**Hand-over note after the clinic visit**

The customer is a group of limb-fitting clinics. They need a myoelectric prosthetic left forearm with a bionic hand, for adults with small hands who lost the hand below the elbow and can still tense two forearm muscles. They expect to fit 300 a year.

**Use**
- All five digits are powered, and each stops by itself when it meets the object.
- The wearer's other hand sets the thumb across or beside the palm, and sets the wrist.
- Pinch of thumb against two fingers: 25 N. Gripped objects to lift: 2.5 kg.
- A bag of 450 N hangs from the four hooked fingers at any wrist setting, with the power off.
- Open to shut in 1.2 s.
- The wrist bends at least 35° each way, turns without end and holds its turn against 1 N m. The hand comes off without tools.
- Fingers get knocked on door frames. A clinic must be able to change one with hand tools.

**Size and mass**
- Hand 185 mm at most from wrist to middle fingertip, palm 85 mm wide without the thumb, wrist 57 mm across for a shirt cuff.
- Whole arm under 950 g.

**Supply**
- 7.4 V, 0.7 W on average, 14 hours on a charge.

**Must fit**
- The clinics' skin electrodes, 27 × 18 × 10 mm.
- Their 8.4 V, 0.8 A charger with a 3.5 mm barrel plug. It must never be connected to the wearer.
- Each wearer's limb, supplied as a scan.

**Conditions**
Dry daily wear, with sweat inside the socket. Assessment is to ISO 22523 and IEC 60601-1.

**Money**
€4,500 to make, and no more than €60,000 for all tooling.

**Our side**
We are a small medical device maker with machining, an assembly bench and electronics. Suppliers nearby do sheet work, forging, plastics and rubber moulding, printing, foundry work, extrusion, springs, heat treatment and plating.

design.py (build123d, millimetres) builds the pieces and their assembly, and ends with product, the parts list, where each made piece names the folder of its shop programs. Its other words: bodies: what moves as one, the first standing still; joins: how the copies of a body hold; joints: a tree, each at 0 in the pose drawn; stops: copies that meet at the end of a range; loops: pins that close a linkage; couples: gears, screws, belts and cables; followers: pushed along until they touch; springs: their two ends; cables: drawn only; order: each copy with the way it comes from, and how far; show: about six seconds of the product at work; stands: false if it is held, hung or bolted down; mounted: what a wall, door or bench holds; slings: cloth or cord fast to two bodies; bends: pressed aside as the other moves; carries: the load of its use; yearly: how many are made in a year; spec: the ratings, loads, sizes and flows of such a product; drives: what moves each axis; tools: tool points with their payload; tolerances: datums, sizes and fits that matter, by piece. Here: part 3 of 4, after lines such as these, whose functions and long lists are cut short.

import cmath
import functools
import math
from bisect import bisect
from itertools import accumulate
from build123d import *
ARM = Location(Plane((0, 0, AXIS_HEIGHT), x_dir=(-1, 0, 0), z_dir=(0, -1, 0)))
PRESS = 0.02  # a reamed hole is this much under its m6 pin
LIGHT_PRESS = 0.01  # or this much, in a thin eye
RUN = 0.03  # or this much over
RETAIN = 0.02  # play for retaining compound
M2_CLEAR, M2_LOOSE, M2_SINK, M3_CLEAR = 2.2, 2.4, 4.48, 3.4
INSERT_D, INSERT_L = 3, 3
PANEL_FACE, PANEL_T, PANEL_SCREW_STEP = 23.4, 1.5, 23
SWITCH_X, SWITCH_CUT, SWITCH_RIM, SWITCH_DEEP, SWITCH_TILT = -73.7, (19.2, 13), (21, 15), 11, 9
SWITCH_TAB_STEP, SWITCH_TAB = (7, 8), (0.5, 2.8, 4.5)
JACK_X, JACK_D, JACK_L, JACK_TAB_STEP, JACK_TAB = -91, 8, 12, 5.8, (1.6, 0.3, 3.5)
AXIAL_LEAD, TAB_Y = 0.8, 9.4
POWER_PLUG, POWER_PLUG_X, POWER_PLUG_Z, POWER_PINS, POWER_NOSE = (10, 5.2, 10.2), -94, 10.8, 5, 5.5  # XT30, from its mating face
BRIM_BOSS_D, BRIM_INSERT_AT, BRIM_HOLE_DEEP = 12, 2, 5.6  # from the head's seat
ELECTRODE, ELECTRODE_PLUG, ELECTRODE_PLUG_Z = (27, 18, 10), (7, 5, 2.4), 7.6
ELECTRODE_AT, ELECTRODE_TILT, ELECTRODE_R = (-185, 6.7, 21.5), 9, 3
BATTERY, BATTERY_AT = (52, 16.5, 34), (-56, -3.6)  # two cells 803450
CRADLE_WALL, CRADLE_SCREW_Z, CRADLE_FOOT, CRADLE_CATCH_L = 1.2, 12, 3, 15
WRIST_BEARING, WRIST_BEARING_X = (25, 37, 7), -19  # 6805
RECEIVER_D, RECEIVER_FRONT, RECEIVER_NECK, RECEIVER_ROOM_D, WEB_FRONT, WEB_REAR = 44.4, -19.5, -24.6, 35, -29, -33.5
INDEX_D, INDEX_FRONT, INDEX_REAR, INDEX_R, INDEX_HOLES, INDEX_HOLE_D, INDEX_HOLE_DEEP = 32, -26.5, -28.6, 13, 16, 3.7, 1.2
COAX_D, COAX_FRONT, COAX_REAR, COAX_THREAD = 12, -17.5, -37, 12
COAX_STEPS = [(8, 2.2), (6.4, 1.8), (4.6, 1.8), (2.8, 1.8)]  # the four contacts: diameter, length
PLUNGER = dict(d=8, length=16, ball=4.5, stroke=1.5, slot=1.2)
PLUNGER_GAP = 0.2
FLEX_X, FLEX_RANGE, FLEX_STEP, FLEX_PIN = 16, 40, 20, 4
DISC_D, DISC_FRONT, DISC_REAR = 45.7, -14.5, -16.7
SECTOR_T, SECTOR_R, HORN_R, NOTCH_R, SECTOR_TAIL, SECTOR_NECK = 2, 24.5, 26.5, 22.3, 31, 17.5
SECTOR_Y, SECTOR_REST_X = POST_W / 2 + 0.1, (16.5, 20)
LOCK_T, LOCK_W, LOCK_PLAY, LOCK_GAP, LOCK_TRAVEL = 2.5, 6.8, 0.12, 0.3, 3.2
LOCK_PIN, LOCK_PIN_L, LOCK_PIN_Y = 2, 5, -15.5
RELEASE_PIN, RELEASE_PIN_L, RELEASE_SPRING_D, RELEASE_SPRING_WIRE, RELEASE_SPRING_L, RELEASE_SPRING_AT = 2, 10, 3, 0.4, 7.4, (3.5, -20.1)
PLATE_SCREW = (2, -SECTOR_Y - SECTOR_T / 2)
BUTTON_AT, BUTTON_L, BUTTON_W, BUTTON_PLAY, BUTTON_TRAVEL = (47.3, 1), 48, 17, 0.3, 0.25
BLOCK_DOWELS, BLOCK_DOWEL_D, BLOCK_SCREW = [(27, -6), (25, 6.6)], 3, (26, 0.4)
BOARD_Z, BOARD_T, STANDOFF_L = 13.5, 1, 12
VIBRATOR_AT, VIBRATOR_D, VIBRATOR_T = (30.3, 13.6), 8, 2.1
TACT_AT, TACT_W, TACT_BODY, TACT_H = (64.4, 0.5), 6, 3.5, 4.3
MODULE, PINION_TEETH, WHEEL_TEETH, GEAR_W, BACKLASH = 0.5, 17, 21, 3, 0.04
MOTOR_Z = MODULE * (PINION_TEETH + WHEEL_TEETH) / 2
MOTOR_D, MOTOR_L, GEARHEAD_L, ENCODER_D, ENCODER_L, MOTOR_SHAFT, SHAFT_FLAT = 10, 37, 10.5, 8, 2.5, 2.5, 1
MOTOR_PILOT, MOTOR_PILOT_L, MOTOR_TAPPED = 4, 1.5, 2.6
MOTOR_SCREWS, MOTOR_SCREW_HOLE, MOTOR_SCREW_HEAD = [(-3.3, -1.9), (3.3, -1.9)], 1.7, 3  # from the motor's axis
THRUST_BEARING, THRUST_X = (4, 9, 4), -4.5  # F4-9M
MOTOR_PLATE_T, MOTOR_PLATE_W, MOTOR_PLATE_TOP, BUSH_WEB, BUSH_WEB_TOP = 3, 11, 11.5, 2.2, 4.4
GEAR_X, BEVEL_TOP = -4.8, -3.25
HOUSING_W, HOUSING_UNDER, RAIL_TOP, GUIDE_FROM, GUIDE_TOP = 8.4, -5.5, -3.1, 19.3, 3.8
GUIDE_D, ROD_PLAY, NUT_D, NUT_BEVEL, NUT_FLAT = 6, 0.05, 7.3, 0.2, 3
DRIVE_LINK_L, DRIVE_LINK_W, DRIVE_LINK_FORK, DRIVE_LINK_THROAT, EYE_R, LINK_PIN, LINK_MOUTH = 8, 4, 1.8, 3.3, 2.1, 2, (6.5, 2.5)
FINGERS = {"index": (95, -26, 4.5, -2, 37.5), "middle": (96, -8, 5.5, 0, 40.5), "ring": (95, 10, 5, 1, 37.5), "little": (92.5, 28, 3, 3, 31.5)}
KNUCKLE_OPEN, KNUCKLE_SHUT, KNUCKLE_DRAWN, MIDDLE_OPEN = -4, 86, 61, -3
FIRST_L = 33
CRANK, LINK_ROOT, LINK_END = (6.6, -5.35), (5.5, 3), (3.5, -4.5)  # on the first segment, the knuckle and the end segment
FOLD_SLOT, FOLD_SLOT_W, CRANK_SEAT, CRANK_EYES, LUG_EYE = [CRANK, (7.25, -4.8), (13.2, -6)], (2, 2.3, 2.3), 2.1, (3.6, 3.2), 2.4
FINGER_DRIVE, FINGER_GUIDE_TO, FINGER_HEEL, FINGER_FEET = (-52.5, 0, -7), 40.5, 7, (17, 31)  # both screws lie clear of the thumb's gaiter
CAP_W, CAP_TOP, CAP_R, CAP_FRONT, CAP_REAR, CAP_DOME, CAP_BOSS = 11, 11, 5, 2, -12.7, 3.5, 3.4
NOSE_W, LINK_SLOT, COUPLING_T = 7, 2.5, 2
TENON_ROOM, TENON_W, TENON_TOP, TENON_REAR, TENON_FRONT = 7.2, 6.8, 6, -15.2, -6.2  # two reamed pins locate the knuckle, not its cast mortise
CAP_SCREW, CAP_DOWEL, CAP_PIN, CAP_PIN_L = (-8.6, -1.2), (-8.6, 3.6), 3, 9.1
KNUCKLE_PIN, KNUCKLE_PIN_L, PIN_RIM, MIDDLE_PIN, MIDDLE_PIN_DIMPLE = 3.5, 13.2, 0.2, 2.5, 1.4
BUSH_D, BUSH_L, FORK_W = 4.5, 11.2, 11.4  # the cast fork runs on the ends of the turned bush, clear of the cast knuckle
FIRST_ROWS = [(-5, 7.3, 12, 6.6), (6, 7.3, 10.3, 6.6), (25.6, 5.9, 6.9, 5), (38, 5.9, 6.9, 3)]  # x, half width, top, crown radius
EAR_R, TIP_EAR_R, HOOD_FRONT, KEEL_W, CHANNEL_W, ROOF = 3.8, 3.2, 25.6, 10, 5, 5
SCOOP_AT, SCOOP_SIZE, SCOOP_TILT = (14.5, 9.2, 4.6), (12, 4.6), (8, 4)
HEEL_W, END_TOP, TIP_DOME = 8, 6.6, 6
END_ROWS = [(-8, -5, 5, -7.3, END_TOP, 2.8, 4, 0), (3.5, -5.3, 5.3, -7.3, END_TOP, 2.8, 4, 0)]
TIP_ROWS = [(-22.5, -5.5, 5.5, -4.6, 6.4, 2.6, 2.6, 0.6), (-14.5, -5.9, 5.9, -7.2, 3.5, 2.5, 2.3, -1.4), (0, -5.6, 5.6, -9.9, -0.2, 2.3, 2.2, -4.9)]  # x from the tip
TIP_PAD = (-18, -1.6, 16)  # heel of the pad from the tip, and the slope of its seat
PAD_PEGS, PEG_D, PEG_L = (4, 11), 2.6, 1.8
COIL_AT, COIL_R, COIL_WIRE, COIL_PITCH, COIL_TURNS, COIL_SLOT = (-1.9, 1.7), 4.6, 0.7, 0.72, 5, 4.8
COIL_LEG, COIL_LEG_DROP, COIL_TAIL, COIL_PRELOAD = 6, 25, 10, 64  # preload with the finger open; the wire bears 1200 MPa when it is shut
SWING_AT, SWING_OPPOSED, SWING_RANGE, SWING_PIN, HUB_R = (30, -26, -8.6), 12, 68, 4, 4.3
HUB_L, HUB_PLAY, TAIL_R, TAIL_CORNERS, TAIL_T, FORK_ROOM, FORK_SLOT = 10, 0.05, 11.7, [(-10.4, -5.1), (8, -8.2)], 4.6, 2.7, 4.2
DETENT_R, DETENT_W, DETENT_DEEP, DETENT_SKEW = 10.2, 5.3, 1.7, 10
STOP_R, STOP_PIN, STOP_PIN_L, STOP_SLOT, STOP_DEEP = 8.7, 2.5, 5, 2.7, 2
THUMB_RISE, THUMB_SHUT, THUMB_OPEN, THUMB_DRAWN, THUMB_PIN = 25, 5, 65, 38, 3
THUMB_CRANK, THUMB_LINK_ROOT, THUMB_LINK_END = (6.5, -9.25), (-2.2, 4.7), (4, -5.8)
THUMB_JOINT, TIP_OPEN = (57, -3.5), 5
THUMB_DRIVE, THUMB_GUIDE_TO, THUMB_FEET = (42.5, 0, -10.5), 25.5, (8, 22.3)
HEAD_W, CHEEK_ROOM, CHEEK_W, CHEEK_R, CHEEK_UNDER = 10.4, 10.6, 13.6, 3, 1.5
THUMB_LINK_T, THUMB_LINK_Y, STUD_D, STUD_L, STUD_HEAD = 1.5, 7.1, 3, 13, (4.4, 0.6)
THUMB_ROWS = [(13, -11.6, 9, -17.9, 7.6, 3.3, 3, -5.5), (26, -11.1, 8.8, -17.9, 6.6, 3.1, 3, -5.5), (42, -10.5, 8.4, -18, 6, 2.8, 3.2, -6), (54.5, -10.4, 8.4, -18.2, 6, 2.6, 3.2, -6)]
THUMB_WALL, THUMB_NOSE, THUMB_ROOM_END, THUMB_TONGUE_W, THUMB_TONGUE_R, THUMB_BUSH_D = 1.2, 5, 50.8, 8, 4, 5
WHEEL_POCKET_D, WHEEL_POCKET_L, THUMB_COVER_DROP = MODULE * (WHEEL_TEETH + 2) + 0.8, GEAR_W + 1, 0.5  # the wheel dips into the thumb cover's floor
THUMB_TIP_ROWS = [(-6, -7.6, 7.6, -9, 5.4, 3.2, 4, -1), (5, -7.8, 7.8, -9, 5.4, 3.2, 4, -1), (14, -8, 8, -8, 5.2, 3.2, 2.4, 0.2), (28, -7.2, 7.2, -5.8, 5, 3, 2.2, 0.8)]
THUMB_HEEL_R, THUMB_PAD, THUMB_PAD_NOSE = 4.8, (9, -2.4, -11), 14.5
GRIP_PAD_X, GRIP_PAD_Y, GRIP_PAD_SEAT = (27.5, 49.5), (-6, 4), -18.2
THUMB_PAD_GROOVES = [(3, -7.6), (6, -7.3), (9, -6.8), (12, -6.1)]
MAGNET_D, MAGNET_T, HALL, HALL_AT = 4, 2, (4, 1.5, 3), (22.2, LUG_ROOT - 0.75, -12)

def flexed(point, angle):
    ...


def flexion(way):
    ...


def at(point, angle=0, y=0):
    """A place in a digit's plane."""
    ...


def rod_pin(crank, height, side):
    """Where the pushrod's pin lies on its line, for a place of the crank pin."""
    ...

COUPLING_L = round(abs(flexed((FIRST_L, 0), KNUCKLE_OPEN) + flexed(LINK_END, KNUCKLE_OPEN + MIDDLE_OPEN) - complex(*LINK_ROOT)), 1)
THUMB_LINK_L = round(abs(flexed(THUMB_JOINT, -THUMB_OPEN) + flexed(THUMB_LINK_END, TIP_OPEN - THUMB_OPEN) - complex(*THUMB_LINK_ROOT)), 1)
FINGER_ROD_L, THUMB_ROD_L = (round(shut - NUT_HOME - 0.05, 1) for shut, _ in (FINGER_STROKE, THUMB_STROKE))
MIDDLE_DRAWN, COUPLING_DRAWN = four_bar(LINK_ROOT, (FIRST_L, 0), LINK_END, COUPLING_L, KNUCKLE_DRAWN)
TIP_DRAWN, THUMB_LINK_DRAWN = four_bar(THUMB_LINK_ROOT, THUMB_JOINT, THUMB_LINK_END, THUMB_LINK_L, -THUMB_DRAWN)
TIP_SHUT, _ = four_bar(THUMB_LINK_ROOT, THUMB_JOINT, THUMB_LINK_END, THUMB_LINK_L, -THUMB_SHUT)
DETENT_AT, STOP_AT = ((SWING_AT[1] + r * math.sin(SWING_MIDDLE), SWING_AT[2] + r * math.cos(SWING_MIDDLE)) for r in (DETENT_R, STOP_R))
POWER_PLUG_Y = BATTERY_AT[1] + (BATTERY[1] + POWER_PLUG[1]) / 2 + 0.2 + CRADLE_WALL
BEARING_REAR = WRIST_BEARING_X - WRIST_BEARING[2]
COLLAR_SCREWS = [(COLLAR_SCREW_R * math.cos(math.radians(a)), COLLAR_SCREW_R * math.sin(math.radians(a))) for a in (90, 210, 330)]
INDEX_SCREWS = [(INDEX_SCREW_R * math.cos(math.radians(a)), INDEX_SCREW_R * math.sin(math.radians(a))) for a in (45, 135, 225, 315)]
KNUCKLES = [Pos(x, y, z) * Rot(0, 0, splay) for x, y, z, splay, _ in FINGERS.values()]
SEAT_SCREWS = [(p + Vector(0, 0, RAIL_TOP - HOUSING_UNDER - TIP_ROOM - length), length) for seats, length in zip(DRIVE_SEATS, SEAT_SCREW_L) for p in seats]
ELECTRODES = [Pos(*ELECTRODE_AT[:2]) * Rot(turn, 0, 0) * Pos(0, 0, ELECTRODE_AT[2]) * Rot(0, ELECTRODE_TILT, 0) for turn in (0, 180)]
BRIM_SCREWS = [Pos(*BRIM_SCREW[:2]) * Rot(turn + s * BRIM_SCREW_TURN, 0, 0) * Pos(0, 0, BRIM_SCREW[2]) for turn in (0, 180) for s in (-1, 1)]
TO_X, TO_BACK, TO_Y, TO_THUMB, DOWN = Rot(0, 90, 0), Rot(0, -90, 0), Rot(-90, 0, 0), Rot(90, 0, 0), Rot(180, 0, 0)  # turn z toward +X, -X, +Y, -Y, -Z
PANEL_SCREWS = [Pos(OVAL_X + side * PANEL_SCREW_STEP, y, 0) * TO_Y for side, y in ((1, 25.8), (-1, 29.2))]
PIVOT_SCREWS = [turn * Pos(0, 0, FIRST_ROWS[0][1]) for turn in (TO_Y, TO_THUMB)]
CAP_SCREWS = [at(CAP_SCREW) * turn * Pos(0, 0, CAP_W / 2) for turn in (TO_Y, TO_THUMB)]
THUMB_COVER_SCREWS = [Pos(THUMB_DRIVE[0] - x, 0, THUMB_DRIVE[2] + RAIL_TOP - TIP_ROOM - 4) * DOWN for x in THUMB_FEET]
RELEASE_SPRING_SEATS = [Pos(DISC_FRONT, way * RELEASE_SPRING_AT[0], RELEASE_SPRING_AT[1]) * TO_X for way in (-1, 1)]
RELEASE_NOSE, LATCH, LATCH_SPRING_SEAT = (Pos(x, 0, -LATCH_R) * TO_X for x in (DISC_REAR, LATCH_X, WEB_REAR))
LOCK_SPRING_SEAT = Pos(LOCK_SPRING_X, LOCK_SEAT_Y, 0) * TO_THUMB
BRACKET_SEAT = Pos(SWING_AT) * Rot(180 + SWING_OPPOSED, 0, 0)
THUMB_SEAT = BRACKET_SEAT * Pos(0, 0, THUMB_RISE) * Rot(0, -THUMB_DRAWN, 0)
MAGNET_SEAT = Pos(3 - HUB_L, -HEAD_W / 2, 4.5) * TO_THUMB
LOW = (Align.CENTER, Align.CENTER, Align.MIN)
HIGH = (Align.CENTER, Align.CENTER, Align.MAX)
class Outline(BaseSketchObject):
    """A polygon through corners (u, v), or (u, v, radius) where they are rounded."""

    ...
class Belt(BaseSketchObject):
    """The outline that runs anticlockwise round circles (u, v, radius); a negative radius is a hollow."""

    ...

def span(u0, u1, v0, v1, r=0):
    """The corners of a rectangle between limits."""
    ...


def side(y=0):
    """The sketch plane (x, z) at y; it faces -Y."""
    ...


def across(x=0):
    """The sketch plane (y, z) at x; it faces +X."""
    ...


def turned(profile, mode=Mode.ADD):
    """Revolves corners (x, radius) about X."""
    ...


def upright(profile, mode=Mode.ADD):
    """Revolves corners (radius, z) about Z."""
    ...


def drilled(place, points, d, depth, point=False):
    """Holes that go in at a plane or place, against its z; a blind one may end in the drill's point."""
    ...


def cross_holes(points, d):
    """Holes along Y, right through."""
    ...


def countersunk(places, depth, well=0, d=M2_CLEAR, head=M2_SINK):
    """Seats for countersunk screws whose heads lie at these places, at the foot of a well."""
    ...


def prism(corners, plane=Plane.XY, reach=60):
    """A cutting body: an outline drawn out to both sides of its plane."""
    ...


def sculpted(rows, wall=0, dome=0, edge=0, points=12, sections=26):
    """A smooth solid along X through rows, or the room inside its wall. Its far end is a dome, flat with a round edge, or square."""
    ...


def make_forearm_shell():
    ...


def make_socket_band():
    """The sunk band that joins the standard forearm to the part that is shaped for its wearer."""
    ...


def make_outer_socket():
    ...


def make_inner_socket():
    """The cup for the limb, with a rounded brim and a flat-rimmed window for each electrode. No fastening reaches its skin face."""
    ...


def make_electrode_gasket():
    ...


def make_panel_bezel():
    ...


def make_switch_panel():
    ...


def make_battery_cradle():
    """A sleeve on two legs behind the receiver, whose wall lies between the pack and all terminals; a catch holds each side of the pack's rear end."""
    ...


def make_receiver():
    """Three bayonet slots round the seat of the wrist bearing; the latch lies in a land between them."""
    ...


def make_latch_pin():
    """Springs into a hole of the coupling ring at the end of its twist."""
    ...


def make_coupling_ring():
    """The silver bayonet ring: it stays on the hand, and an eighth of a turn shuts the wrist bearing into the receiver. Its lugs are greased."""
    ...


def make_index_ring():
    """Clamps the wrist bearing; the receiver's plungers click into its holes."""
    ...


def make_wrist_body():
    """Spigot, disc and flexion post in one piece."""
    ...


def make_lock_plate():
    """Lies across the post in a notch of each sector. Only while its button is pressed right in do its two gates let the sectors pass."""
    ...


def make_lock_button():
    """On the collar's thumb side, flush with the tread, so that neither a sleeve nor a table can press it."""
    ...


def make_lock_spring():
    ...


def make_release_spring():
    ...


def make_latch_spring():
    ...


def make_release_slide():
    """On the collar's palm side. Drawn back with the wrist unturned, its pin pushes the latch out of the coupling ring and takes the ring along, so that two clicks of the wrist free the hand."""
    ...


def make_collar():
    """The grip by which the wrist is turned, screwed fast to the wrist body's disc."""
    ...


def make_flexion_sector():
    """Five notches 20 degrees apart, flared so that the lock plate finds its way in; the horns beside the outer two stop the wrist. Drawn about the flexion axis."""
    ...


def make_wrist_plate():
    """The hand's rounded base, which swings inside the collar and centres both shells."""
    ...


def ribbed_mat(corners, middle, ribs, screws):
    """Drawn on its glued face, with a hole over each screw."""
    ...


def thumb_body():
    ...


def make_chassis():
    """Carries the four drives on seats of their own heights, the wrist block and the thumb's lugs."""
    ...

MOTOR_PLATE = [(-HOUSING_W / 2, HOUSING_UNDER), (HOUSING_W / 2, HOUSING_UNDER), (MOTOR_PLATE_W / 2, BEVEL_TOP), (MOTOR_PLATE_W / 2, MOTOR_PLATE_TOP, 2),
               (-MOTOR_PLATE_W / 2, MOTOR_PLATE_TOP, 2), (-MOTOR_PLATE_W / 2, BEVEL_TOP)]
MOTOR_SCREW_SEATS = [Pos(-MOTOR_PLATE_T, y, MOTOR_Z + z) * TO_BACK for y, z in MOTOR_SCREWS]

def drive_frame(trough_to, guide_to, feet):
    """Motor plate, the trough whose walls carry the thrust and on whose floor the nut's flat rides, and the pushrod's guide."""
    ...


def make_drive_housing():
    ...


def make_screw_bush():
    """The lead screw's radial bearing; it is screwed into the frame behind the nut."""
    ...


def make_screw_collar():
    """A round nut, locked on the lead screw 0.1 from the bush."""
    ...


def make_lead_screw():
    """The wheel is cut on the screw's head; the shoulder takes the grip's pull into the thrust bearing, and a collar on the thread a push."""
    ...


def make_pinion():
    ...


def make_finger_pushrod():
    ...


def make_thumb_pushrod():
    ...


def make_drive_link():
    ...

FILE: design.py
# Fingers

def knuckle_casting():
    with BuildPart() as cap:
        with BuildSketch(across(CAP_REAR)):
            Outline([(-CAP_W / 2, -8), (CAP_W / 2, -8), (CAP_W / 2, CAP_TOP, CAP_R), (-CAP_W / 2, CAP_TOP, CAP_R)])
        extrude(amount=CAP_FRONT - CAP_REAR)
        for end, radius in ((0, CAP_DOME), (-1, 0.7)):
            fillet(cap.faces().sort_by(Axis.X)[end].edges().sort_by(Axis.Z)[1:], radius)
        with BuildSketch(side()):
            Belt([(*CAP_SCREW, 2.9), (-4.3, -3.6, -1.4), (0, -2.6, 0), (CAP_FRONT + 1, 0, 0), (CAP_FRONT + 1, CAP_TOP + 1, 0), (CAP_REAR - 1, CAP_TOP + 1, 0), (CAP_REAR - 1, 4, 0)])
        extrude(amount=CAP_W, both=True, mode=Mode.INTERSECT)
        with BuildSketch(side()):
            Circle(CAP_BOSS)
        extrude(amount=CAP_W / 2, both=True)
        with BuildSketch(side()):
            Belt([(0, -2, 0), (*LINK_ROOT, 2.3), (0, 7.5, 0)])  # the nose that holds the coupling link
        extrude(amount=NOSE_W / 2, both=True)
        add(knuckle_rooms(), mode=Mode.SUBTRACT)
    return cap.part


def knuckle_rooms():
    """The mortise for the housing's tenon, and the slot for the coupling link."""
    rooms = [prism([(-25, -9), (TENON_FRONT + 0.3, -9), (TENON_FRONT + 0.3, TENON_TOP + 0.3, 1.5), (-25, TENON_TOP + 0.3)], side(), TENON_ROOM / 2),
             prism([(20, -9), (20, 7.6), (1.2, 7.6, 0.8), (1.2, -9)], side(), LINK_SLOT / 2)]
    return [room.fillet(0.5, [e for e in room.edges() if abs(e.center().Y) > 1 and abs(e.center().X) < 19 and e.center().Z > -8]) for room in rooms]


def make_knuckle():
    with BuildPart() as knuckle:
        add(knuckle_casting())
        cross_holes([(0, 0)], BUSH_D)
        cross_holes([LINK_ROOT], LINK_PIN - LIGHT_PRESS)
        cross_holes([CAP_DOWEL], LINK_PIN)
        cross_holes([CAP_SCREW], CAP_PIN)
        countersunk(CAP_SCREWS, 1)
    return knuckle.part


def make_knuckle_bush():
    r, half = (BUSH_D + PRESS) / 2, BUSH_L / 2
    with BuildPart() as bush:
        upright([(KNUCKLE_PIN / 2 + RUN / 2, -half), (r, -half), (r, half - 0.3), (r - 0.15, half), (KNUCKLE_PIN / 2 + RUN / 2, half)])
    return bush.part


def tapped_pin(d, length):
    """Tapped through; a countersunk screw at each end holds it between two cheeks."""
    r, half, sink = d / 2 - 0.005, length / 2, d / 2 - PIN_RIM - 1
    with BuildPart() as pin:
        upright([(1, sink - half), (1 + sink, -half), (r, -half), (r, half), (1 + sink, half), (1, half - sink)])
    return pin.part


def make_knuckle_pin():
    return tapped_pin(KNUCKLE_PIN, KNUCKLE_PIN_L)


def make_tenon_pin():
    return tapped_pin(CAP_PIN, CAP_PIN_L)


def first_segment_rooms():
    """What the knuckle and the links need from the rear, and the end segment's heel from the front."""
    with BuildPart() as rear:
        with BuildSketch(side()):
            with Locations(Rot(0, 0, KNUCKLE_OPEN)):
                Outline(span(-20, CAP_FRONT, -15, 18))  # its front face is the finger's open stop
            Circle(CAP_BOSS + 0.3)
            Outline(span(0, 2.75, -15, 0))
        extrude(amount=FORK_W / 2, both=True)
        with BuildSketch(side()):
            Outline([(0, -3), (9.2, -1, 2), (9.2, 7.6, 4), (0, 9.2)])
        extrude(amount=NOSE_W / 2 + 0.2, both=True)
        with BuildSketch(side()):
            Outline([(0, -15), (HOOD_FRONT, -15), (HOOD_FRONT, ROOF), (0, 8.8)])
        extrude(amount=CHANNEL_W / 2, both=True)
    front = prism([(HOOD_FRONT - 1, -15), (55, -15), (55, 18), (HOOD_FRONT, 18), (HOOD_FRONT, 3), (HOOD_FRONT - 1, 2)], side(), HEEL_W / 2 + 0.2)
    return [rear.part, front]


def first_segment_casting():
    with BuildPart() as scoop:
        with BuildSketch():
            Ellipse(*SCOOP_SIZE)
            split(bisect_by=Plane.XZ, keep=Keep.BOTTOM)
        revolve(axis=Axis.X)
    with BuildPart() as segment:
        for x, wide, top, radius in FIRST_ROWS:
            with BuildSketch(across(x)):
                half = [(KEEL_W / 2, -10), (KEEL_W / 2, -5.8), (wide, -3.6), (wide, top, radius)]
                Outline(half + [(-y, *rest) for y, *rest in half[::-1]])
        loft(ruled=True)
        with BuildSketch(side()):
            Belt([(0, 0, EAR_R), (1.3, -5.2, -1.3), *((*p, r) for p, r in zip(FOLD_SLOT[::2], CRANK_EYES)), (22.4, -9.3, -6), (FIRST_L, 0, TIP_EAR_R), (HOOD_FRONT + 3.2, 6.4, -3),
                  (HOOD_FRONT + 0.2, 14, 0), (CAP_FRONT + 0.5, 14, 0), (-0.8, 7, -3)])
            slot = [(*p, wide / 2) for p, wide in zip(FOLD_SLOT, FOLD_SLOT_W)]
            for ends in (slot[:2], slot[1:]):  # the drive pulls its pin into the hooked seat; a knock folds the open finger by some 55 degrees along the slot
                Belt(ends, mode=Mode.SUBTRACT)
        extrude(amount=10, both=True, mode=Mode.INTERSECT)
        hollow = Pos(SCOOP_AT) * Rot(0, SCOOP_TILT[0], -SCOOP_TILT[1]) * scoop.part
        add([hollow, hollow.mirror(Plane.XZ)], mode=Mode.SUBTRACT)
        for room in first_segment_rooms():
            add(room, mode=Mode.SUBTRACT)
    return segment.part


def make_finger_first_segment():
    with BuildPart() as segment:
        add(first_segment_casting())
        cross_holes([(0, 0)], KNUCKLE_PIN)
        cross_holes([(FIRST_L, 0)], MIDDLE_PIN - PRESS)
        cross_holes([CRANK], CRANK_SEAT)
        countersunk(PIVOT_SCREWS, 1)
    return segment.part


def pad_seat(x, z, slope):
    """The plane on which a tip's pad is bonded; the pad lies under it, ahead of its origin."""
    return at((x, z), slope)


def pad_room(seat, nose=0):
    """What a pad takes from the tip's body, with its two pegs; from nose on, it caps the whole tip."""
    with BuildPart() as room:
        with Locations(seat):
            Box(30, 30, 15, align=(Align.MIN, Align.CENTER, Align.MAX))
            with Locations(*((x, 0) for x in PAD_PEGS)):
                Cylinder(PEG_D / 2, PEG_L, align=LOW)
            if nose:
                with Locations((nose, 0)):
                    Box(30 - nose, 30, 15, align=(Align.MIN, Align.CENTER, Align.MIN))
    return room.part


@functools.cache
def fingertip(length):
    return sculpted(END_ROWS + [(length + x, *rest) for x, *rest in TIP_ROWS], dome=TIP_DOME, sections=32)


def spring_leg():
    """Root and tip of the return spring's leg in the end segment."""
    root = complex(*COIL_AT) + flexed((0, COIL_R), COIL_LEG_DROP)
    return root, root + flexed((COIL_LEG, 0), COIL_LEG_DROP)


def end_segment(length):
    tip = spring_leg()[1]
    with BuildPart() as segment:
        add(fingertip(length))
        with BuildSketch(side()):
            Belt([(-5.3, END_TOP - 1.3, 1.5), (-2.6, -0.4, 3.8), (*LINK_END, LUG_EYE), (45, -20, 0), (45, 8, 0)])  # the heel
        extrude(amount=10, both=True, mode=Mode.INTERSECT)
        with BuildSketch(side(-HEEL_W / 2), side(HEEL_W / 2 + 3)):
            Outline([(-10, -12), (7.5, -12), (5.6, -2, 3), (2.5, 4.6, 5), (-10, 9)])  # room for the first segment's ears
        extrude(amount=3, mode=Mode.SUBTRACT)
        with BuildSketch(side()):
            Belt([(*COIL_AT, COIL_R + 0.5), (tip.real, tip.imag, COIL_WIRE / 2)])
            with Locations(COIL_AT):
                Outline([(-10, -COIL_R - 0.5), (0, -COIL_R - 0.5), (3, 0), (3, 10), (-10, 10)])
        extrude(amount=COIL_SLOT / 2, both=True, mode=Mode.SUBTRACT)
        with BuildSketch(side()):
            Outline([(-10, -12), (LINK_END[0] + 2.7, -12), (LINK_END[0] + 2.7, -1.5, 2), (-10, -1.5)])
        extrude(amount=LINK_SLOT / 2, both=True, mode=Mode.SUBTRACT)
        cross_holes([(0, 0)], MIDDLE_PIN + RUN)
        cross_holes([LINK_END], LINK_PIN - RUN)
        add(pad_room(Pos(length, 0, 0) * pad_seat(*TIP_PAD)), mode=Mode.SUBTRACT)
    return segment.part


def make_finger_end_segment():
    return end_segment(FINGERS["index"][4])


def make_middle_finger_end_segment():
    return end_segment(FINGERS["middle"][4])


def make_little_finger_end_segment():
    return end_segment(FINGERS["little"][4])


def tip_pad(body, seat, nose=0):
    """A pad, drawn on its bonded face."""
    with BuildPart() as pad:
        add(seat.inverse() * body)
        add(pad_room(Location(), nose), mode=Mode.INTERSECT)
    return pad.part


def make_finger_pad():
    length = FINGERS["index"][4]
    return tip_pad(fingertip(length), Pos(length, 0, 0) * pad_seat(*TIP_PAD))


def return_spring_shape(middle=MIDDLE_DRAWN):
    """Where the spring's tail begins under the hood, its heading there, and the angle that it is wound through, at an angle of the middle joint."""
    lip = flexed((HOOD_FRONT - FIRST_L, ROOF), -middle)
    reach = complex(*COIL_AT) - lip
    heading = cmath.phase(reach) + math.asin((COIL_R + COIL_WIRE / 2) / abs(reach))
    start = complex(*COIL_AT) + complex(-COIL_TAIL, COIL_R) * cmath.rect(1, heading)
    return start, math.degrees(heading), 360 * COIL_TURNS + math.degrees(heading) + COIL_LEG_DROP


def make_return_spring():
    """Wound about z; the tail comes in along +Y."""
    wound, slope = return_spring_shape()[2], math.degrees(math.atan(COIL_PITCH / math.tau / COIL_R))
    rise = COIL_PITCH * wound / 360
    with BuildPart() as spring:
        upright(span(COIL_R - COIL_WIRE / 2 - 0.01, COIL_R + COIL_WIRE / 2 + 0.01, -COIL_WIRE / 2 - 0.01, rise + COIL_WIRE / 2 + 0.01))
        for place, length in ((Pos(COIL_R, 0, 0) * Rot(90 + slope, 0, 0), COIL_TAIL), (Rot(0, 0, wound) * Pos(COIL_R, 0, rise) * Rot(slope - 90, 0, 0), COIL_LEG)):
            with Locations(place):
                Cylinder(COIL_WIRE / 2, length, align=LOW)
    return spring.part


# Thumb

def make_thumb_bracket():
    """Swings about X between the chassis' lugs; z points out to the flexion axis."""
    crank, root = (THUMB_CRANK[0], THUMB_RISE + THUMB_CRANK[1]), (THUMB_LINK_ROOT[0], THUMB_RISE + THUMB_LINK_ROOT[1])
    with BuildPart() as bracket:
        with BuildSketch(side()):
            Belt([(-HUB_L, 0, 0), (0, 0, 0), (3, 7, -3), (*crank, LUG_EYE), (8.6, THUMB_RISE - 3.1, -4), (0, THUMB_RISE, 3.8), (*root, LUG_EYE), (4 - HUB_L, 5, 4)])
        extrude(amount=HEAD_W / 2, both=True)
        with BuildSketch(across()):
            Circle(TAIL_R)
            Outline([(-HEAD_W / 2, 0), TAIL_CORNERS[0], *((y, -2 * TAIL_R) for y, _ in TAIL_CORNERS), TAIL_CORNERS[1], (HEAD_W / 2, 0)], mode=Mode.INTERSECT)
        extrude(amount=-TAIL_T)
        with BuildSketch(across()):
            Circle(HUB_R)
        extrude(amount=-HUB_L)
        with BuildSketch(across(crank[0] - FORK_ROOM)):
            Outline(span(-FORK_SLOT / 2, FORK_SLOT / 2, 6, THUMB_RISE + 3))  # fork for the drive link
        extrude(amount=10, mode=Mode.SUBTRACT)
        drilled(across(), [(0, 0)], SWING_PIN + RUN, HUB_L)
        cross_holes([(0, THUMB_RISE)], THUMB_PIN + RUN)
        cross_holes([crank], LINK_PIN + RUN)
        cross_holes([root], STUD_D + RETAIN)
        middle, half = 270 - DETENT_SKEW, SWING_RANGE / 2 - math.degrees((STOP_SLOT - STOP_PIN) / 2 / STOP_R)
        with BuildSketch(across()):  # the stop pin's arc
            SlotArc(Edge.make_circle(STOP_R, start_angle=middle - half, end_angle=middle + half), STOP_SLOT)
        extrude(amount=-STOP_DEEP, mode=Mode.SUBTRACT)
        with BuildSketch(across(-TAIL_T)), PolarLocations(DETENT_R, 2, middle - SWING_RANGE / 2, SWING_RANGE, endpoint=True):
            Belt([(x, 0, DETENT_W / 2) for x in (-1, DETENT_W)])  # the ball sits deep between these edges: 2 N m, 1.2 without friction
        extrude(amount=DETENT_DEEP, mode=Mode.SUBTRACT)
        drilled(MAGNET_SEAT, [(0, 0)], MAGNET_D + 0.1, MAGNET_T)
    return bracket.part


def make_thumb_frame():
    """The drive's frame with two cheeks that reach back to the flexion axis."""
    x, z = THUMB_DRIVE[0], -THUMB_DRIVE[2]
    with BuildPart() as frame:
        with BuildSketch(side()):
            Belt([(GUIDE_FROM, CHEEK_UNDER, 0), (THUMB_GUIDE_TO, CHEEK_UNDER, 0), (x - 9.5, z - 9.1, -5), (x, z, CHEEK_R), (GUIDE_FROM + 4, z - 6.4, 4)])
        extrude(amount=CHEEK_W / 2, both=True)
        with BuildSketch(side()):
            Outline([(0, GUIDE_TOP), (THUMB_GUIDE_TO, GUIDE_TOP), (THUMB_GUIDE_TO, 0), (50, 0), (50, 20), (0, 20)])
        extrude(amount=CHEEK_ROOM / 2, both=True, mode=Mode.SUBTRACT)
        drilled(across(THUMB_GUIDE_TO), [(0, 0)], GUIDE_D, THUMB_GUIDE_TO)
        add(drive_frame(THUMB_GUIDE_TO, THUMB_GUIDE_TO, THUMB_FEET))
        cross_holes([(x, z)], THUMB_PIN - PRESS)
    return frame.part


def thumb_heel(grow=0):
    return [(0, 0, THUMB_HEEL_R + grow), (*THUMB_LINK_END, 2.8 + grow), (35, -20, 0), (35, 12, 0)]

def make_thumb_cover():
    """It carries the tip. It slides on low, to pass the wheel, and two screws draw its floor flat against the frame."""
    floor = THUMB_DRIVE[2] + HOUSING_UNDER
    with BuildPart() as cover:
        add(thumb_body())
        with BuildSketch(Plane.XY.offset(GRIP_PAD_SEAT)):
            Outline(span(*GRIP_PAD_X, *GRIP_PAD_Y, 2))  # flat for the grip pad
        extrude(amount=floor - GRIP_PAD_SEAT)
        add(sculpted(THUMB_ROWS, THUMB_WALL) & prism(span(0, THUMB_ROOM_END, floor, 20), side()), mode=Mode.SUBTRACT)
        with BuildSketch(across(THUMB_DRIVE[0] + MOTOR_PLATE_T + 0.3)), Locations((0, THUMB_DRIVE[2])):
            Outline([(y + math.copysign(0.2, y), *rest) for y, *rest in MOTOR_PLATE])  # slideway of the frame
        extrude(amount=-40, mode=Mode.SUBTRACT)
        drilled(across(THUMB_ROOM_END - 0.1), [(0, THUMB_DRIVE[2])], WHEEL_POCKET_D, WHEEL_POCKET_L)  # room for the wheel
        with BuildSketch(side()), Locations(*(Pos(THUMB_JOINT) * Rot(0, 0, -turn) for turn in (TIP_OPEN, TIP_SHUT))):
            Belt(thumb_heel(0.4))  # room for the tip's heel
        extrude(amount=15, both=True, mode=Mode.SUBTRACT)
        with BuildSketch(side()):
            Belt([(THUMB_ROOM_END + 0.5, THUMB_JOINT[1] - 4.4, 0), (*THUMB_JOINT, THUMB_TONGUE_R), (THUMB_ROOM_END + 0.5, THUMB_JOINT[1] + 4.4, 0)])
        extrude(amount=THUMB_TONGUE_W / 2, both=True)
        with BuildSketch(side(0.3 - THUMB_LINK_Y)):
            Outline(span(THUMB_ROOM_END - 4, 60, -13.4, -5))  # window for the link
        extrude(amount=5, mode=Mode.SUBTRACT)
        cross_holes([THUMB_JOINT], THUMB_BUSH_D - RUN)
        countersunk(THUMB_COVER_SCREWS, 3, well=1)
    return cover.part


@functools.cache
def thumb_tip_body():
    return sculpted(THUMB_TIP_ROWS, dome=TIP_DOME)


def make_thumb_tip():
    with BuildPart() as tip:
        add(thumb_tip_body())
        with BuildSketch(side()):
            Belt(thumb_heel())
        extrude(amount=10, both=True, mode=Mode.INTERSECT)
        with BuildSketch(side(-CHEEK_W / 2), side(CHEEK_W / 2 + 3)):
            Outline(span(-10, 7.5, -15, 10))
        extrude(amount=3, mode=Mode.SUBTRACT)
        with BuildSketch(side()):
            Belt([(-10, -12, 0), (-2.8, -12, 0), (0, 0, THUMB_TONGUE_R + 0.3), (-10, 6.5, 0)])
        extrude(amount=THUMB_TONGUE_W / 2 + 0.2, both=True, mode=Mode.SUBTRACT)
        cross_holes([(0, 0)], THUMB_PIN - RUN)
        cross_holes([THUMB_LINK_END], STUD_D + RUN)
        add(pad_room(pad_seat(*THUMB_PAD), THUMB_PAD_NOSE), mode=Mode.SUBTRACT)
    return tip.part


def make_thumb_pad():
    with BuildPart() as pad:
        add(tip_pad(thumb_tip_body(), pad_seat(*THUMB_PAD), THUMB_PAD_NOSE))
        with BuildSketch(side()), Locations(*THUMB_PAD_GROOVES):
            SlotOverall(4, 1.1, rotation=90)
        extrude(amount=10, both=True, mode=Mode.SUBTRACT)
    return pad.part


def make_thumb_grip_pad():
    return ribbed_mat(span(*GRIP_PAD_X, *GRIP_PAD_Y, 2), sum(GRIP_PAD_X) / 2, 5, [(THUMB_DRIVE[0] - THUMB_FEET[0], 0)])


def flat_link(circles, length, hole, thickness):
    with BuildPart() as link:
        with BuildSketch():
            Belt(circles)
            with Locations((0, 0), (length, 0)):
                Circle(hole / 2, mode=Mode.SUBTRACT)
        extrude(amount=thickness)
    return link.part


def make_coupling_link():
    """Bowed to pass under the return spring."""
    return flat_link([(0, 0, EYE_R), (6, -21.5, -20), (25.5, 4, 8), (COUPLING_L, 0, EYE_R), (25, 4.2, -4.9)], COUPLING_L, LINK_PIN + RUN, COUPLING_T)


def make_thumb_link():
    waist = [(7, 16.6), (THUMB_LINK_L - 7, 16.6)]
    return flat_link([(0, 0, LUG_EYE), *((x, -y, -15) for x, y in waist), (THUMB_LINK_L, 0, LUG_EYE), *((x, y, -15) for x, y in waist[::-1])], THUMB_LINK_L, STUD_D + RUN, THUMB_LINK_T)


def make_link_stud():
    r = STUD_D / 2
    with BuildPart() as stud:
        upright([(0, STUD_HEAD[1]), (STUD_HEAD[0] / 2, STUD_HEAD[1]), (STUD_HEAD[0] / 2, 0), (r, 0), (r, 0.4 - STUD_L), (r - 0.25, -STUD_L), (0, -STUD_L)])
    return stud.part


# Bought parts

def hex_socket(top, flats, depth):
    with BuildSketch(Plane.XY.offset(top)) as key:
        RegularPolygon(flats / 2, 6, major_radius=False)
    extrude(key.sketch, amount=-depth, mode=Mode.SUBTRACT)


def shank(d, length):
    return [(0, -length), (0.4 * d, -length), (d / 2, 0.1 * d - length)]


@functools.cache
def make_countersunk_screw(length, d=2, head=M2_SINK):
    with BuildPart() as screw:
        upright([*shank(d, length), (d / 2, (d - head) / 2), (head / 2, 0), (0, 0)])
        hex_socket(0, d - 0.7, 0.44 * d)
    return screw.part


@functools.cache
def make_pan_screw(d, length):
    with BuildPart() as screw:
        upright([*shank(d, length), (d / 2, 0), (d, 0), (d, 0.8 * d, 0.44 * d), (0, 0.8 * d)])
        with Locations((0, 0, 0.8 * d)), PolarLocations(0, 2, angular_range=180):
            Box(d, 0.2 * d, 0.45 * d, align=HIGH, mode=Mode.SUBTRACT)
    return screw.part


@functools.cache
def make_button_screw(length):
    with BuildPart() as screw:
        upright([*shank(3, length), (1.5, 0), (2.85, 0), (2.85, 0.3), (2.2, 1.65, 1.6), (0, 1.65)])
        hex_socket(1.65, 2, 1)
    return screw.part


def make_set_screw(d, length):
    with BuildPart() as screw:
        upright([*shank(d, length), (d / 2, 0), (0, 0)])
        hex_socket(0, 0.7, 0.78)
    return screw.part


@functools.cache
def make_dowel(d, length, dimple=0):
    with BuildPart() as pin:
        Cylinder(d / 2, length, align=LOW)
        chamfer(pin.edges().filter_by(GeomType.CIRCLE), 0.1 * d)
        if dimple:
            with Locations(DOWN, Pos(0, 0, length)):
                Cone(0, dimple / 2, dimple / 2, align=HIGH, mode=Mode.SUBTRACT)
    return pin.part


@functools.cache
def make_spring_pin(d, length, wall=0.4, slot=0.24):
    with BuildPart() as pin:
        Cylinder(d / 2, length, align=LOW)
        chamfer(pin.edges().filter_by(GeomType.CIRCLE), wall / 2)
        Cylinder(d / 2 - wall, length, align=LOW, mode=Mode.SUBTRACT)
        Box(d, slot, length, align=(Align.MIN, Align.CENTER, Align.MIN), mode=Mode.SUBTRACT)
    return pin.part


def make_hex_nut(d, flats, height):
    with BuildPart() as nut:
        with BuildSketch():
            RegularPolygon(flats / 2, 6, major_radius=False)
            Circle(d / 2, mode=Mode.SUBTRACT)
        extrude(amount=height)
    return nut.part


@functools.cache
def make_insert(d):
    with BuildPart() as insert:
        upright(span(d / 2, d / 2 + 0.5, -INSERT_L, 0))
    return insert.part


def make_plain_bush(bore, outside, length):
    with BuildPart() as bush:
        upright(span((bore + RUN) / 2, outside / 2, 0, length))
        chamfer(bush.edges().filter_by(GeomType.CIRCLE), 0.2)
    return bush.part


def make_inner_ring(bore, outside, width):
    with BuildPart() as ring:
        upright(span(bore / 2, bore / 2 + 0.16 * (outside - bore), 0, width, 0.05 * width))
    return ring.part


def make_outer_ring(bore, outside, width):
    """With balls and shields."""
    shield, race = bore / 2 + 0.16 * (outside - bore) + 0.05, outside / 2 - 0.16 * (outside - bore)
    with BuildPart() as ring:
        upright(span(race, outside / 2, 0, width, 0.04 * width))
        upright(span(shield, race, 0.3, width - 0.3))
    return ring.part


def make_shaft_washer(bore, outside, height):
    with BuildPart() as washer:
        upright(span(bore / 2, outside / 2 - 0.1, 0, 0.3 * height, 0.15))
    return washer.part


def make_housing_washer(bore, outside, height):
    """With balls and cage."""
    with BuildPart() as washer:
        upright(span(bore / 2 + 0.1, outside / 2, 0.7 * height, height, 0.15))
        upright(span(bore / 2 + 0.4, outside / 2 - 0.4, 0.3 * height + 0.02, 0.7 * height))
    return washer.part


def make_plunger_body(d, length, ball, stroke, slot):
    lip = 0.06 * ball
    mouth = math.sqrt((ball / 2) ** 2 - (ball / 2 - stroke - lip) ** 2) + 0.02
    with BuildPart() as body:
        Cylinder(d / 2, length, align=HIGH)
        chamfer(body.edges().filter_by(GeomType.CIRCLE), 0.08 * d)
        upright([(0, 0), (mouth, 0), (mouth, -lip), (ball / 2 + 0.05, -lip), (ball / 2 + 0.05, -lip - 0.6 * length), (0, -lip - 0.6 * length)], Mode.SUBTRACT)
        with Locations((0, 0, -length)):
            Box(d, slot, 1.2 * slot, align=LOW, mode=Mode.SUBTRACT)
    return body.part


def make_plunger_ball(ball):
    with BuildPart() as sphere:
        Sphere(ball / 2)
    return sphere.part


def seated(plunger, hole):
    """The ball's centre, from the plunger's nose, when it lies on the rim of a hole or notch."""
    return Pos(0, 0, PLUNGER_GAP - math.sqrt(plunger["ball"] ** 2 - hole ** 2) / 2)


def make_gear_motor():
    """Coreless motor 10 x 24 on a planetary gearhead, whose face with its pilot and two tapped holes looks to -x."""
    r, end = MOTOR_D / 2, MOTOR_L - ENCODER_L
    with BuildPart() as motor:
        turned([(2, 0), (2, MOTOR_SHAFT / 2 + 0.02), (-MOTOR_PILOT_L, MOTOR_SHAFT / 2 + 0.02), (-MOTOR_PILOT_L, MOTOR_PILOT / 2), (0, MOTOR_PILOT / 2), (0, r), (GEARHEAD_L - 0.3, r),
                (GEARHEAD_L, r - 0.3), (GEARHEAD_L + 0.3, r), (end, r), (end, 0)])
        drilled(across(MOTOR_TAPPED), MOTOR_SCREWS, 1.6, MOTOR_TAPPED)
    return motor.part


def make_motor_encoder():
    with BuildPart() as encoder:
        turned([(MOTOR_L - ENCODER_L, 0), (MOTOR_L - ENCODER_L, ENCODER_D / 2), (MOTOR_L, ENCODER_D / 2, 0.6), (MOTOR_L, 0)])
    return encoder.part


def make_motor_shaft():
    with BuildPart() as shaft:
        turned(span(GEAR_X - GEAR_W, 1.95, 0, MOTOR_SHAFT / 2))
        add(prism(span(GEAR_X - GEAR_W, GEAR_X + 0.5, SHAFT_FLAT, MOTOR_SHAFT), side()), mode=Mode.SUBTRACT)
    return shaft.part


def coax_contacts(play):
    x, steps = BEARING_REAR, []
    for d, length in COAX_STEPS:
        steps += [(x + play * bool(steps), d / 2 + play), (x + length + play, d / 2 + play)]
        x += length
    return [*steps, (x + play, 0)]


def make_coaxial_plug():
    with BuildPart() as plug:
        turned([(COAX_REAR, 0), (COAX_REAR, 7), (WEB_REAR, 7), (WEB_REAR, COAX_THREAD / 2), (WEB_FRONT, COAX_THREAD / 2), (WEB_FRONT, COAX_STEPS[0][0] / 2), *coax_contacts(0)])
    return plug.part


def make_coaxial_socket():
    with BuildPart() as bush:
        turned([(COAX_FRONT, 0), (COAX_FRONT, COAX_D / 2 + 0.04), (BEARING_REAR, COAX_D / 2 + 0.04), *coax_contacts(0.03)])
    return bush.part


def keyed(wide, high, key):
    """A plug's section, with two corners cut off."""
    u, v = wide / 2, high / 2
    return [(-u, -v), (u, -v), (u, v - key), (u - key, v), (key - u, v), (-u, v - key)]


def make_electrode():
    with BuildPart() as electrode:
        with BuildSketch(Plane.XY.offset(0.5)):
            RectangleRounded(*ELECTRODE[:2], ELECTRODE_R)
        extrude(amount=ELECTRODE[2] - 0.5)
        with BuildSketch(), GridLocations(9, 0, 3, 1):
            SlotOverall(13, 5, rotation=90)  # skin contacts
        extrude(amount=0.5)
        add(make_electrode_plug(-PRESS), mode=Mode.SUBTRACT)
    return electrode.part


def make_electrode_plug(grow=0):
    long, wide, high = ELECTRODE_PLUG
    with BuildPart() as plug:
        with BuildSketch(across(ELECTRODE[0] / 2)), Locations((0, ELECTRODE_PLUG_Z)):
            Outline(keyed(wide + grow, high + grow, 0.7))
        extrude(amount=long / 2, both=True)
    return plug.part


def make_power_socket(grow=0):
    long, thick, wide = POWER_PLUG
    with BuildPart() as half:
        with BuildSketch(across()):
            Rectangle(thick, wide)
        extrude(amount=1 - long)
        with BuildSketch(across()):
            Outline(keyed(thick - 1.2 + grow, wide - 1.2 + grow, 1.2))
        extrude(amount=POWER_NOSE)
    return half.part


def make_power_plug():
    with BuildPart() as half:
        Box(*POWER_PLUG, align=(Align.MIN, Align.CENTER, Align.CENTER))
        add(make_power_socket(-PRESS), mode=Mode.SUBTRACT)
    return half.part


def make_axial_part(d, length):
    """A diode or fuse whose leads reach from a tab of the charging socket to a tab of the switch."""
    reach = SWITCH_X - SWITCH_TAB_STEP[0] - SWITCH_TAB[0] / 2 - JACK_X
    with BuildPart() as body:
        turned(span(-JACK_TAB[0] / 2, reach, 0, AXIAL_LEAD / 2))
        turned(span((reach - length) / 2, (reach + length) / 2, 0, d / 2))
    return body.part


def make_battery():
    with BuildPart() as pack:
        with BuildSketch(across()):
            RectangleRounded(*BATTERY[1:], 2.8)
        extrude(amount=-BATTERY[0])
    return pack.part


def make_power_switch():
    with BuildPart() as housing:
        Box(*SWITCH_RIM, 1.5, align=LOW)
        Box(SWITCH_CUT[0] - 0.2, SWITCH_CUT[1] - 0.2, SWITCH_DEEP, align=HIGH)
        with BuildSketch(side()):
            Outline([(-SWITCH_CUT[0] / 2 - 0.4, -PANEL_T), (SWITCH_CUT[0] / 2 + 0.4, -PANEL_T), (9, -6), (-9, -6)])  # catches
        extrude(amount=2, both=True)
        Box(16, 10.4, 8, mode=Mode.SUBTRACT)
        cross_holes([(0, 0.5)], 1.3)
        with Locations((0, 0, -SWITCH_DEEP)), GridLocations(*SWITCH_TAB_STEP, 3, 2):
            Box(*SWITCH_TAB, align=HIGH)
    return housing.part


def make_power_rocker():
    with BuildPart() as rocker:
        with BuildSketch(side()):
            Outline([(-7, -2), (7, -2), (7.2, 2.4, 0.4), (0, 1.6, 10), (-7.2, 2.4, 0.4)])
        extrude(amount=5.1, both=True)
        Cylinder(0.6, 13, rotation=(90, 0, 0))
    return rocker.part


def make_charging_socket():
    with BuildPart() as jack:
        upright([(0, -JACK_L), (JACK_D / 2, -JACK_L), (JACK_D / 2, 0), (5.1, 0), (5.1, 1), (4.6, 1.5), (1.95, 1.5), (1.95, -7.5), (0.65, -7.5), (0.65, 0.5), (0, 0.5)])
        with Locations((0, 0, -JACK_L)), GridLocations(0, JACK_TAB_STEP, 1, 2):
            Box(*JACK_TAB, align=HIGH)
    return jack.part


def make_charging_socket_nut():
    with BuildPart() as nut:
        with BuildSketch():
            RegularPolygon(5, 6, major_radius=False)
            Circle(JACK_D / 2, mode=Mode.SUBTRACT)
        extrude(amount=-2)
    return nut.part


def make_standoff():
    with BuildPart() as post:
        with BuildSketch():
            RegularPolygon(2, 6, major_radius=False)
        extrude(amount=STANDOFF_L)
        Cylinder(1, 3, align=HIGH)
        drilled(Plane.XY.offset(STANDOFF_L), [(0, 0)], 2, 5)
    return post.part


def make_tactile_switch():
    with BuildPart() as body:
        Box(TACT_W, TACT_W, TACT_BODY, align=LOW)
        with GridLocations(4.5, 0, 2, 1):
            Box(0.7, 9, 0.3, align=LOW)
        drilled(Plane.XY.offset(TACT_BODY), [(0, 0)], 3.6, 1.5 + BUTTON_TRAVEL)
    return body.part


def make_tactile_plunger():
    with BuildPart() as plunger:
        upright(span(0, 1.75, TACT_BODY - 1.5, TACT_H))
    return plunger.part


def make_vibrator():
    with BuildPart() as coin:
        upright([(0, 0), (VIBRATOR_D / 2, 0), (VIBRATOR_D / 2, VIBRATOR_T, 0.4), (0, VIBRATOR_T)])
    return coin.part


def make_magnet():
    with BuildPart() as magnet:
        Cylinder(MAGNET_D / 2, MAGNET_T, align=LOW)
        chamfer(magnet.edges().filter_by(GeomType.CIRCLE), 0.15)
    return magnet.part


def make_hall_switch():
    with BuildPart() as sensor:
        Box(*HALL, align=LOW)
        chamfer(sensor.edges().filter_by(Axis.Z).group_by(Axis.Y)[0], 0.6)
    return sensor.part


# Places

def centred(point, length):
    """A pin of this length across a digit's plane."""
    return at(point, y=-length / 2) * TO_Y


BASES = [ARM * k for k in KNUCKLES]
FIRSTS = [base * Rot(0, KNUCKLE_DRAWN, 0) for base in BASES]
ENDS = [first * at((FIRST_L, 0), MIDDLE_DRAWN) for first in FIRSTS]
PADS = [end * Pos(finger[4], 0, 0) * pad_seat(*TIP_PAD) for end, finger in zip(ENDS, FINGERS.values())]
BRACKET, THUMB = ARM * BRACKET_SEAT, ARM * THUMB_SEAT
THUMB_BASE = BRACKET * Pos(0, 0, THUMB_RISE)
THUMB_TIP = THUMB * at(THUMB_JOINT, TIP_DRAWN)
DRIVES = [base * Pos(FINGER_DRIVE) for base in BASES] + [THUMB * Pos(THUMB_DRIVE) * Rot(0, 0, 180)]
FINGER_CRANK_AT, THUMB_CRANK_AT = flexed(CRANK, KNUCKLE_DRAWN), flexed(THUMB_CRANK, THUMB_DRAWN)
FINGER_PIN_AT, THUMB_PIN_AT = rod_pin(FINGER_CRANK_AT, FINGER_DRIVE[2], -1), rod_pin(THUMB_CRANK_AT, THUMB_DRIVE[2], 1)
LINKS = [base * at(FINGER_PIN_AT, flexion(FINGER_CRANK_AT - FINGER_PIN_AT)) for base in BASES] + [THUMB * at(THUMB_PIN_AT, flexion(THUMB_CRANK_AT - THUMB_PIN_AT))]
NUTS = [FINGER_PIN_AT.real - FINGER_DRIVE[0] - FINGER_ROD_L] * 4 + [THUMB_DRIVE[0] - THUMB_PIN_AT.real - THUMB_ROD_L]
SPRING = at(COIL_AT, -90 - return_spring_shape()[1], y=-COIL_PITCH * return_spring_shape()[2] / 720) * TO_Y
INDEX_PLUNGERS = [ARM * Pos(INDEX_REAR - PLUNGER_GAP, y, 0) * TO_X for y in (-INDEX_R, INDEX_R)]
SWING_PLUNGER = ARM * Pos(SWING_AT[0] - TAIL_T - PLUNGER_GAP, *DETENT_AT) * TO_X
SWITCH, JACK = (ARM * Pos(x, PANEL_FACE, 0) * TO_Y for x in (SWITCH_X, JACK_X))
AXIAL_Z = (JACK_TAB_STEP + JACK_TAB[1] + AXIAL_LEAD) / 2
POWER_PLUGS = [ARM * Pos(POWER_PLUG_X, POWER_PLUG_Y, z) for z in (POWER_PLUG_Z, -POWER_PLUG_Z)]  # from the battery, and to the wrist
BOARD_TOP = BOARD_Z + BOARD_T

if __name__ == "__main__":
    electrode, gasket, sector, release_spring = make_electrode(), make_electrode_gasket(), make_flexion_sector(), make_release_spring()
    plunger, plunger_ball, standoff = make_plunger_body(**PLUNGER), make_plunger_ball(PLUNGER["ball"]), make_standoff()
    housing, lead_screw, pinion, finger_rod, drive_link = make_drive_housing(), make_lead_screw(), make_pinion(), make_finger_pushrod(), make_drive_link()
    motor, encoder, motor_shaft, screw_bush, screw_collar = make_gear_motor(), make_motor_encoder(), make_motor_shaft(), make_screw_bush(), make_screw_collar()
    shaft_washer, housing_washer = make_shaft_washer(*THRUST_BEARING), make_housing_washer(*THRUST_BEARING)
    knuckle, bush, knuckle_pin, first_segment, end_piece = make_knuckle(), make_knuckle_bush(), make_knuckle_pin(), make_finger_first_segment(), make_finger_end_segment()
    coupling, return_spring, finger_pad, stud, tenon_pin = make_coupling_link(), make_return_spring(), make_finger_pad(), make_link_stud(), make_tenon_pin()
    electrode_plug, power_plug, power_socket = make_electrode_plug(), make_power_plug(), make_power_socket()
    assembly = Compound(children=[
        ARM * make_forearm_shell(),  # Forearm shell-1
        ARM * make_socket_band(),  # Socket band-1
        ARM * make_outer_socket(),  # Outer socket-1
        ARM * make_inner_socket(),  # Inner socket-1
        *[ARM * p * Pos(0, 0, -BRIM_INSERT_AT) * make_insert(3) for p in BRIM_SCREWS],  # Brim insert
        *[ARM * p * make_button_screw(5) for p in BRIM_SCREWS],  # Brim screw
        *[ARM * p * gasket for p in ELECTRODES],  # Electrode gasket
        *[ARM * p * electrode for p in ELECTRODES],  # Electrode
        *[ARM * p * electrode_plug for p in ELECTRODES],  # Electrode plug
        ARM * make_panel_bezel(),  # Panel bezel-1
        ARM * make_switch_panel(),  # Switch panel-1
        *[ARM * p * Pos(0, 0, -3) * make_insert(2) for p in PANEL_SCREWS],  # Panel insert
        *[ARM * p * make_countersunk_screw(6) for p in PANEL_SCREWS],  # Panel screw
        SWITCH * make_power_switch(),  # Power switch-1
        SWITCH * at((0, 0.5), SWITCH_TILT) * make_power_rocker(),  # Power rocker-1
        JACK * make_charging_socket(),  # Charging socket-1
        JACK * Pos(0, 0, -PANEL_T) * make_charging_socket_nut(),  # Charging socket nut-1
        ARM * Pos(JACK_X, TAB_Y, AXIAL_Z) * make_axial_part(2.4, 7),  # Charging fuse-1
        ARM * Pos(JACK_X, TAB_Y, -AXIAL_Z) * make_axial_part(2.4, 5),  # Charging diode-1
        ARM * make_battery_cradle(),  # Battery cradle-1
        *[ARM * Pos(WEB_REAR - CRADLE_FOOT, 0, z) * TO_BACK * make_countersunk_screw(6) for z in (-CRADLE_SCREW_Z, CRADLE_SCREW_Z)],  # Cradle screw
        ARM * Pos(*BATTERY_AT) * make_battery(),  # Battery-1
        *[p * power_plug for p in POWER_PLUGS],  # Power plug
        *[p * power_socket for p in POWER_PLUGS],  # Power socket
        ARM * make_receiver(),  # Receiver-1
        ARM * LATCH * make_latch_pin(),  # Latch pin-1
        ARM * LATCH_SPRING_SEAT * make_latch_spring(),  # Latch spring-1
        ARM * make_coaxial_plug(),  # Coaxial plug-1
        *[p * plunger for p in INDEX_PLUNGERS],  # Index plunger
        *[p * seated(PLUNGER, INDEX_HOLE_D) * plunger_ball for p in INDEX_PLUNGERS],  # Index ball
        ARM * make_coupling_ring(),  # Coupling ring-1
        ARM * Pos(BEARING_REAR, 0, 0) * TO_X * make_outer_ring(*WRIST_BEARING),  # Wrist bearing outer ring-1
        ARM * Pos(BEARING_REAR, 0, 0) * TO_X * make_inner_ring(*WRIST_BEARING),  # Wrist bearing inner ring-1
        ARM * make_wrist_body(),  # Wrist body-1
        ARM * make_coaxial_socket(),  # Coaxial socket-1
        ARM * make_index_ring(),  # Index ring-1
        *[ARM * Pos(INDEX_REAR, *p) * TO_BACK * make_countersunk_screw(8) for p in INDEX_SCREWS],  # Index ring screw
        ARM * Pos(0, 0, -LOCK_T / 2) * make_lock_plate(),  # Lock plate-1
        ARM * make_lock_button(),  # Lock button-1
        ARM * LOCK_SPRING_SEAT * make_lock_spring(),  # Lock spring-1
        ARM * Pos(DISC_REAR, LOCK_PIN_Y, 0) * TO_X * make_dowel(LOCK_PIN, LOCK_PIN_L),  # Lock stop pin-1
        ARM * make_collar(),  # Collar-1
        *[ARM * Pos(DISC_FRONT, *p) * TO_BACK * make_insert(2) for p in COLLAR_SCREWS],  # Collar insert
        *[ARM * Pos(DISC_REAR, *p) * TO_BACK * make_countersunk_screw(6) for p in COLLAR_SCREWS],  # Collar screw
        ARM * make_release_slide(),  # Release slide-1
        ARM * RELEASE_NOSE * make_dowel(RELEASE_PIN, RELEASE_PIN_L),  # Release pin-1
        *[ARM * p * release_spring for p in RELEASE_SPRING_SEATS],  # Release spring
        ARM * centred((FLEX_X, 0), 18) * make_dowel(FLEX_PIN, 18),  # Flexion pin-1
        *[ARM * Pos(FLEX_X, y, 0) * TO_THUMB * sector for y in (-SECTOR_Y, SECTOR_Y + SECTOR_T)],  # Flexion sector
        ARM * make_wrist_plate(),  # Wrist plate-1
        ARM * Pos(*PLATE_SCREW, SECTOR_NECK + 4) * make_set_screw(1.6, 4),  # Wrist plate screw-1
        ARM * make_chassis(),  # Chassis-1
        *[ARM * centred(p, 18) * make_dowel(BLOCK_DOWEL_D, 18) for p in BLOCK_DOWELS],  # Sector dowel
        ARM * at(BLOCK_SCREW, y=SECTOR_Y + SECTOR_T) * TO_Y * make_button_screw(22),  # Sector screw-1
        ARM * at(BLOCK_SCREW, y=-SECTOR_Y - SECTOR_T) * TO_THUMB * make_hex_nut(3, 5.5, 2.4),  # Sector nut-1
        *[p * housing for p in DRIVES[:4]],  # Drive housing
        DRIVES[4] * make_thumb_frame(),  # Thumb frame-1
        *[ARM * Pos(p) * DOWN * make_countersunk_screw(length) for p, length in SEAT_SCREWS[:6]],  # Drive screw
        *[ARM * Pos(p) * DOWN * make_countersunk_screw(length) for p, length in SEAT_SCREWS[6:]],  # Short drive screw
        *[p * Pos(0, 0, MOTOR_Z) * motor for p in DRIVES],  # Gear motor
        *[p * Pos(0, 0, MOTOR_Z) * encoder for p in DRIVES],  # Motor encoder
        *[p * Pos(0, 0, MOTOR_Z) * motor_shaft for p in DRIVES],  # Motor shaft
        *[p * Pos(GEAR_X, 0, MOTOR_Z) * Rot(90, 0, 0) * pinion for p in DRIVES],  # Pinion
        *[p * Rot(90, 0, 0) * lead_screw for p in DRIVES],  # Lead screw
        *[p * Pos(THRUST_X, 0, 0) * TO_X * shaft_washer for p in DRIVES],  # Thrust bearing shaft washer
        *[p * Pos(THRUST_X, 0, 0) * TO_X * housing_washer for p in DRIVES],  # Thrust bearing housing washer
        *[p * screw_bush for p in DRIVES],  # Screw bush
        *[p * screw_collar for p in DRIVES],  # Screw collar
        *[p * q * make_countersunk_screw(5, 1.6, MOTOR_SCREW_HEAD) for p in DRIVES for q in MOTOR_SCREW_SEATS],  # Motor screw
        *[p * Pos(NUTS[0], 0, 0) * finger_rod for p in DRIVES[:4]],  # Finger pushrod
        DRIVES[4] * Pos(NUTS[4], 0, 0) * make_thumb_pushrod(),  # Thumb pushrod-1
        *[p * drive_link for p in LINKS],  # Drive link
        *[p * centred((0, 0), 4) * make_dowel(LINK_PIN, 4) for p in LINKS],  # Pushrod pin
        *[p * centred((DRIVE_LINK_L, 0), KEEL_W) * make_dowel(LINK_PIN, KEEL_W) for p in LINKS],  # Crank pin
        *[p * knuckle for p in BASES],  # Knuckle
        *[p * TO_Y * bush for p in BASES],  # Knuckle bush
        *[p * centred(CAP_DOWEL, 10) * make_spring_pin(LINK_PIN, 10) for p in BASES],  # Knuckle dowel
        *[p * at(CAP_SCREW) * TO_Y * tenon_pin for p in BASES],  # Tenon pin
        *[p * q * make_countersunk_screw(4) for p in BASES for q in CAP_SCREWS],  # Knuckle screw
        *[p * centred(LINK_ROOT, 6) * make_dowel(LINK_PIN, 6) for p in BASES],  # Link root pin
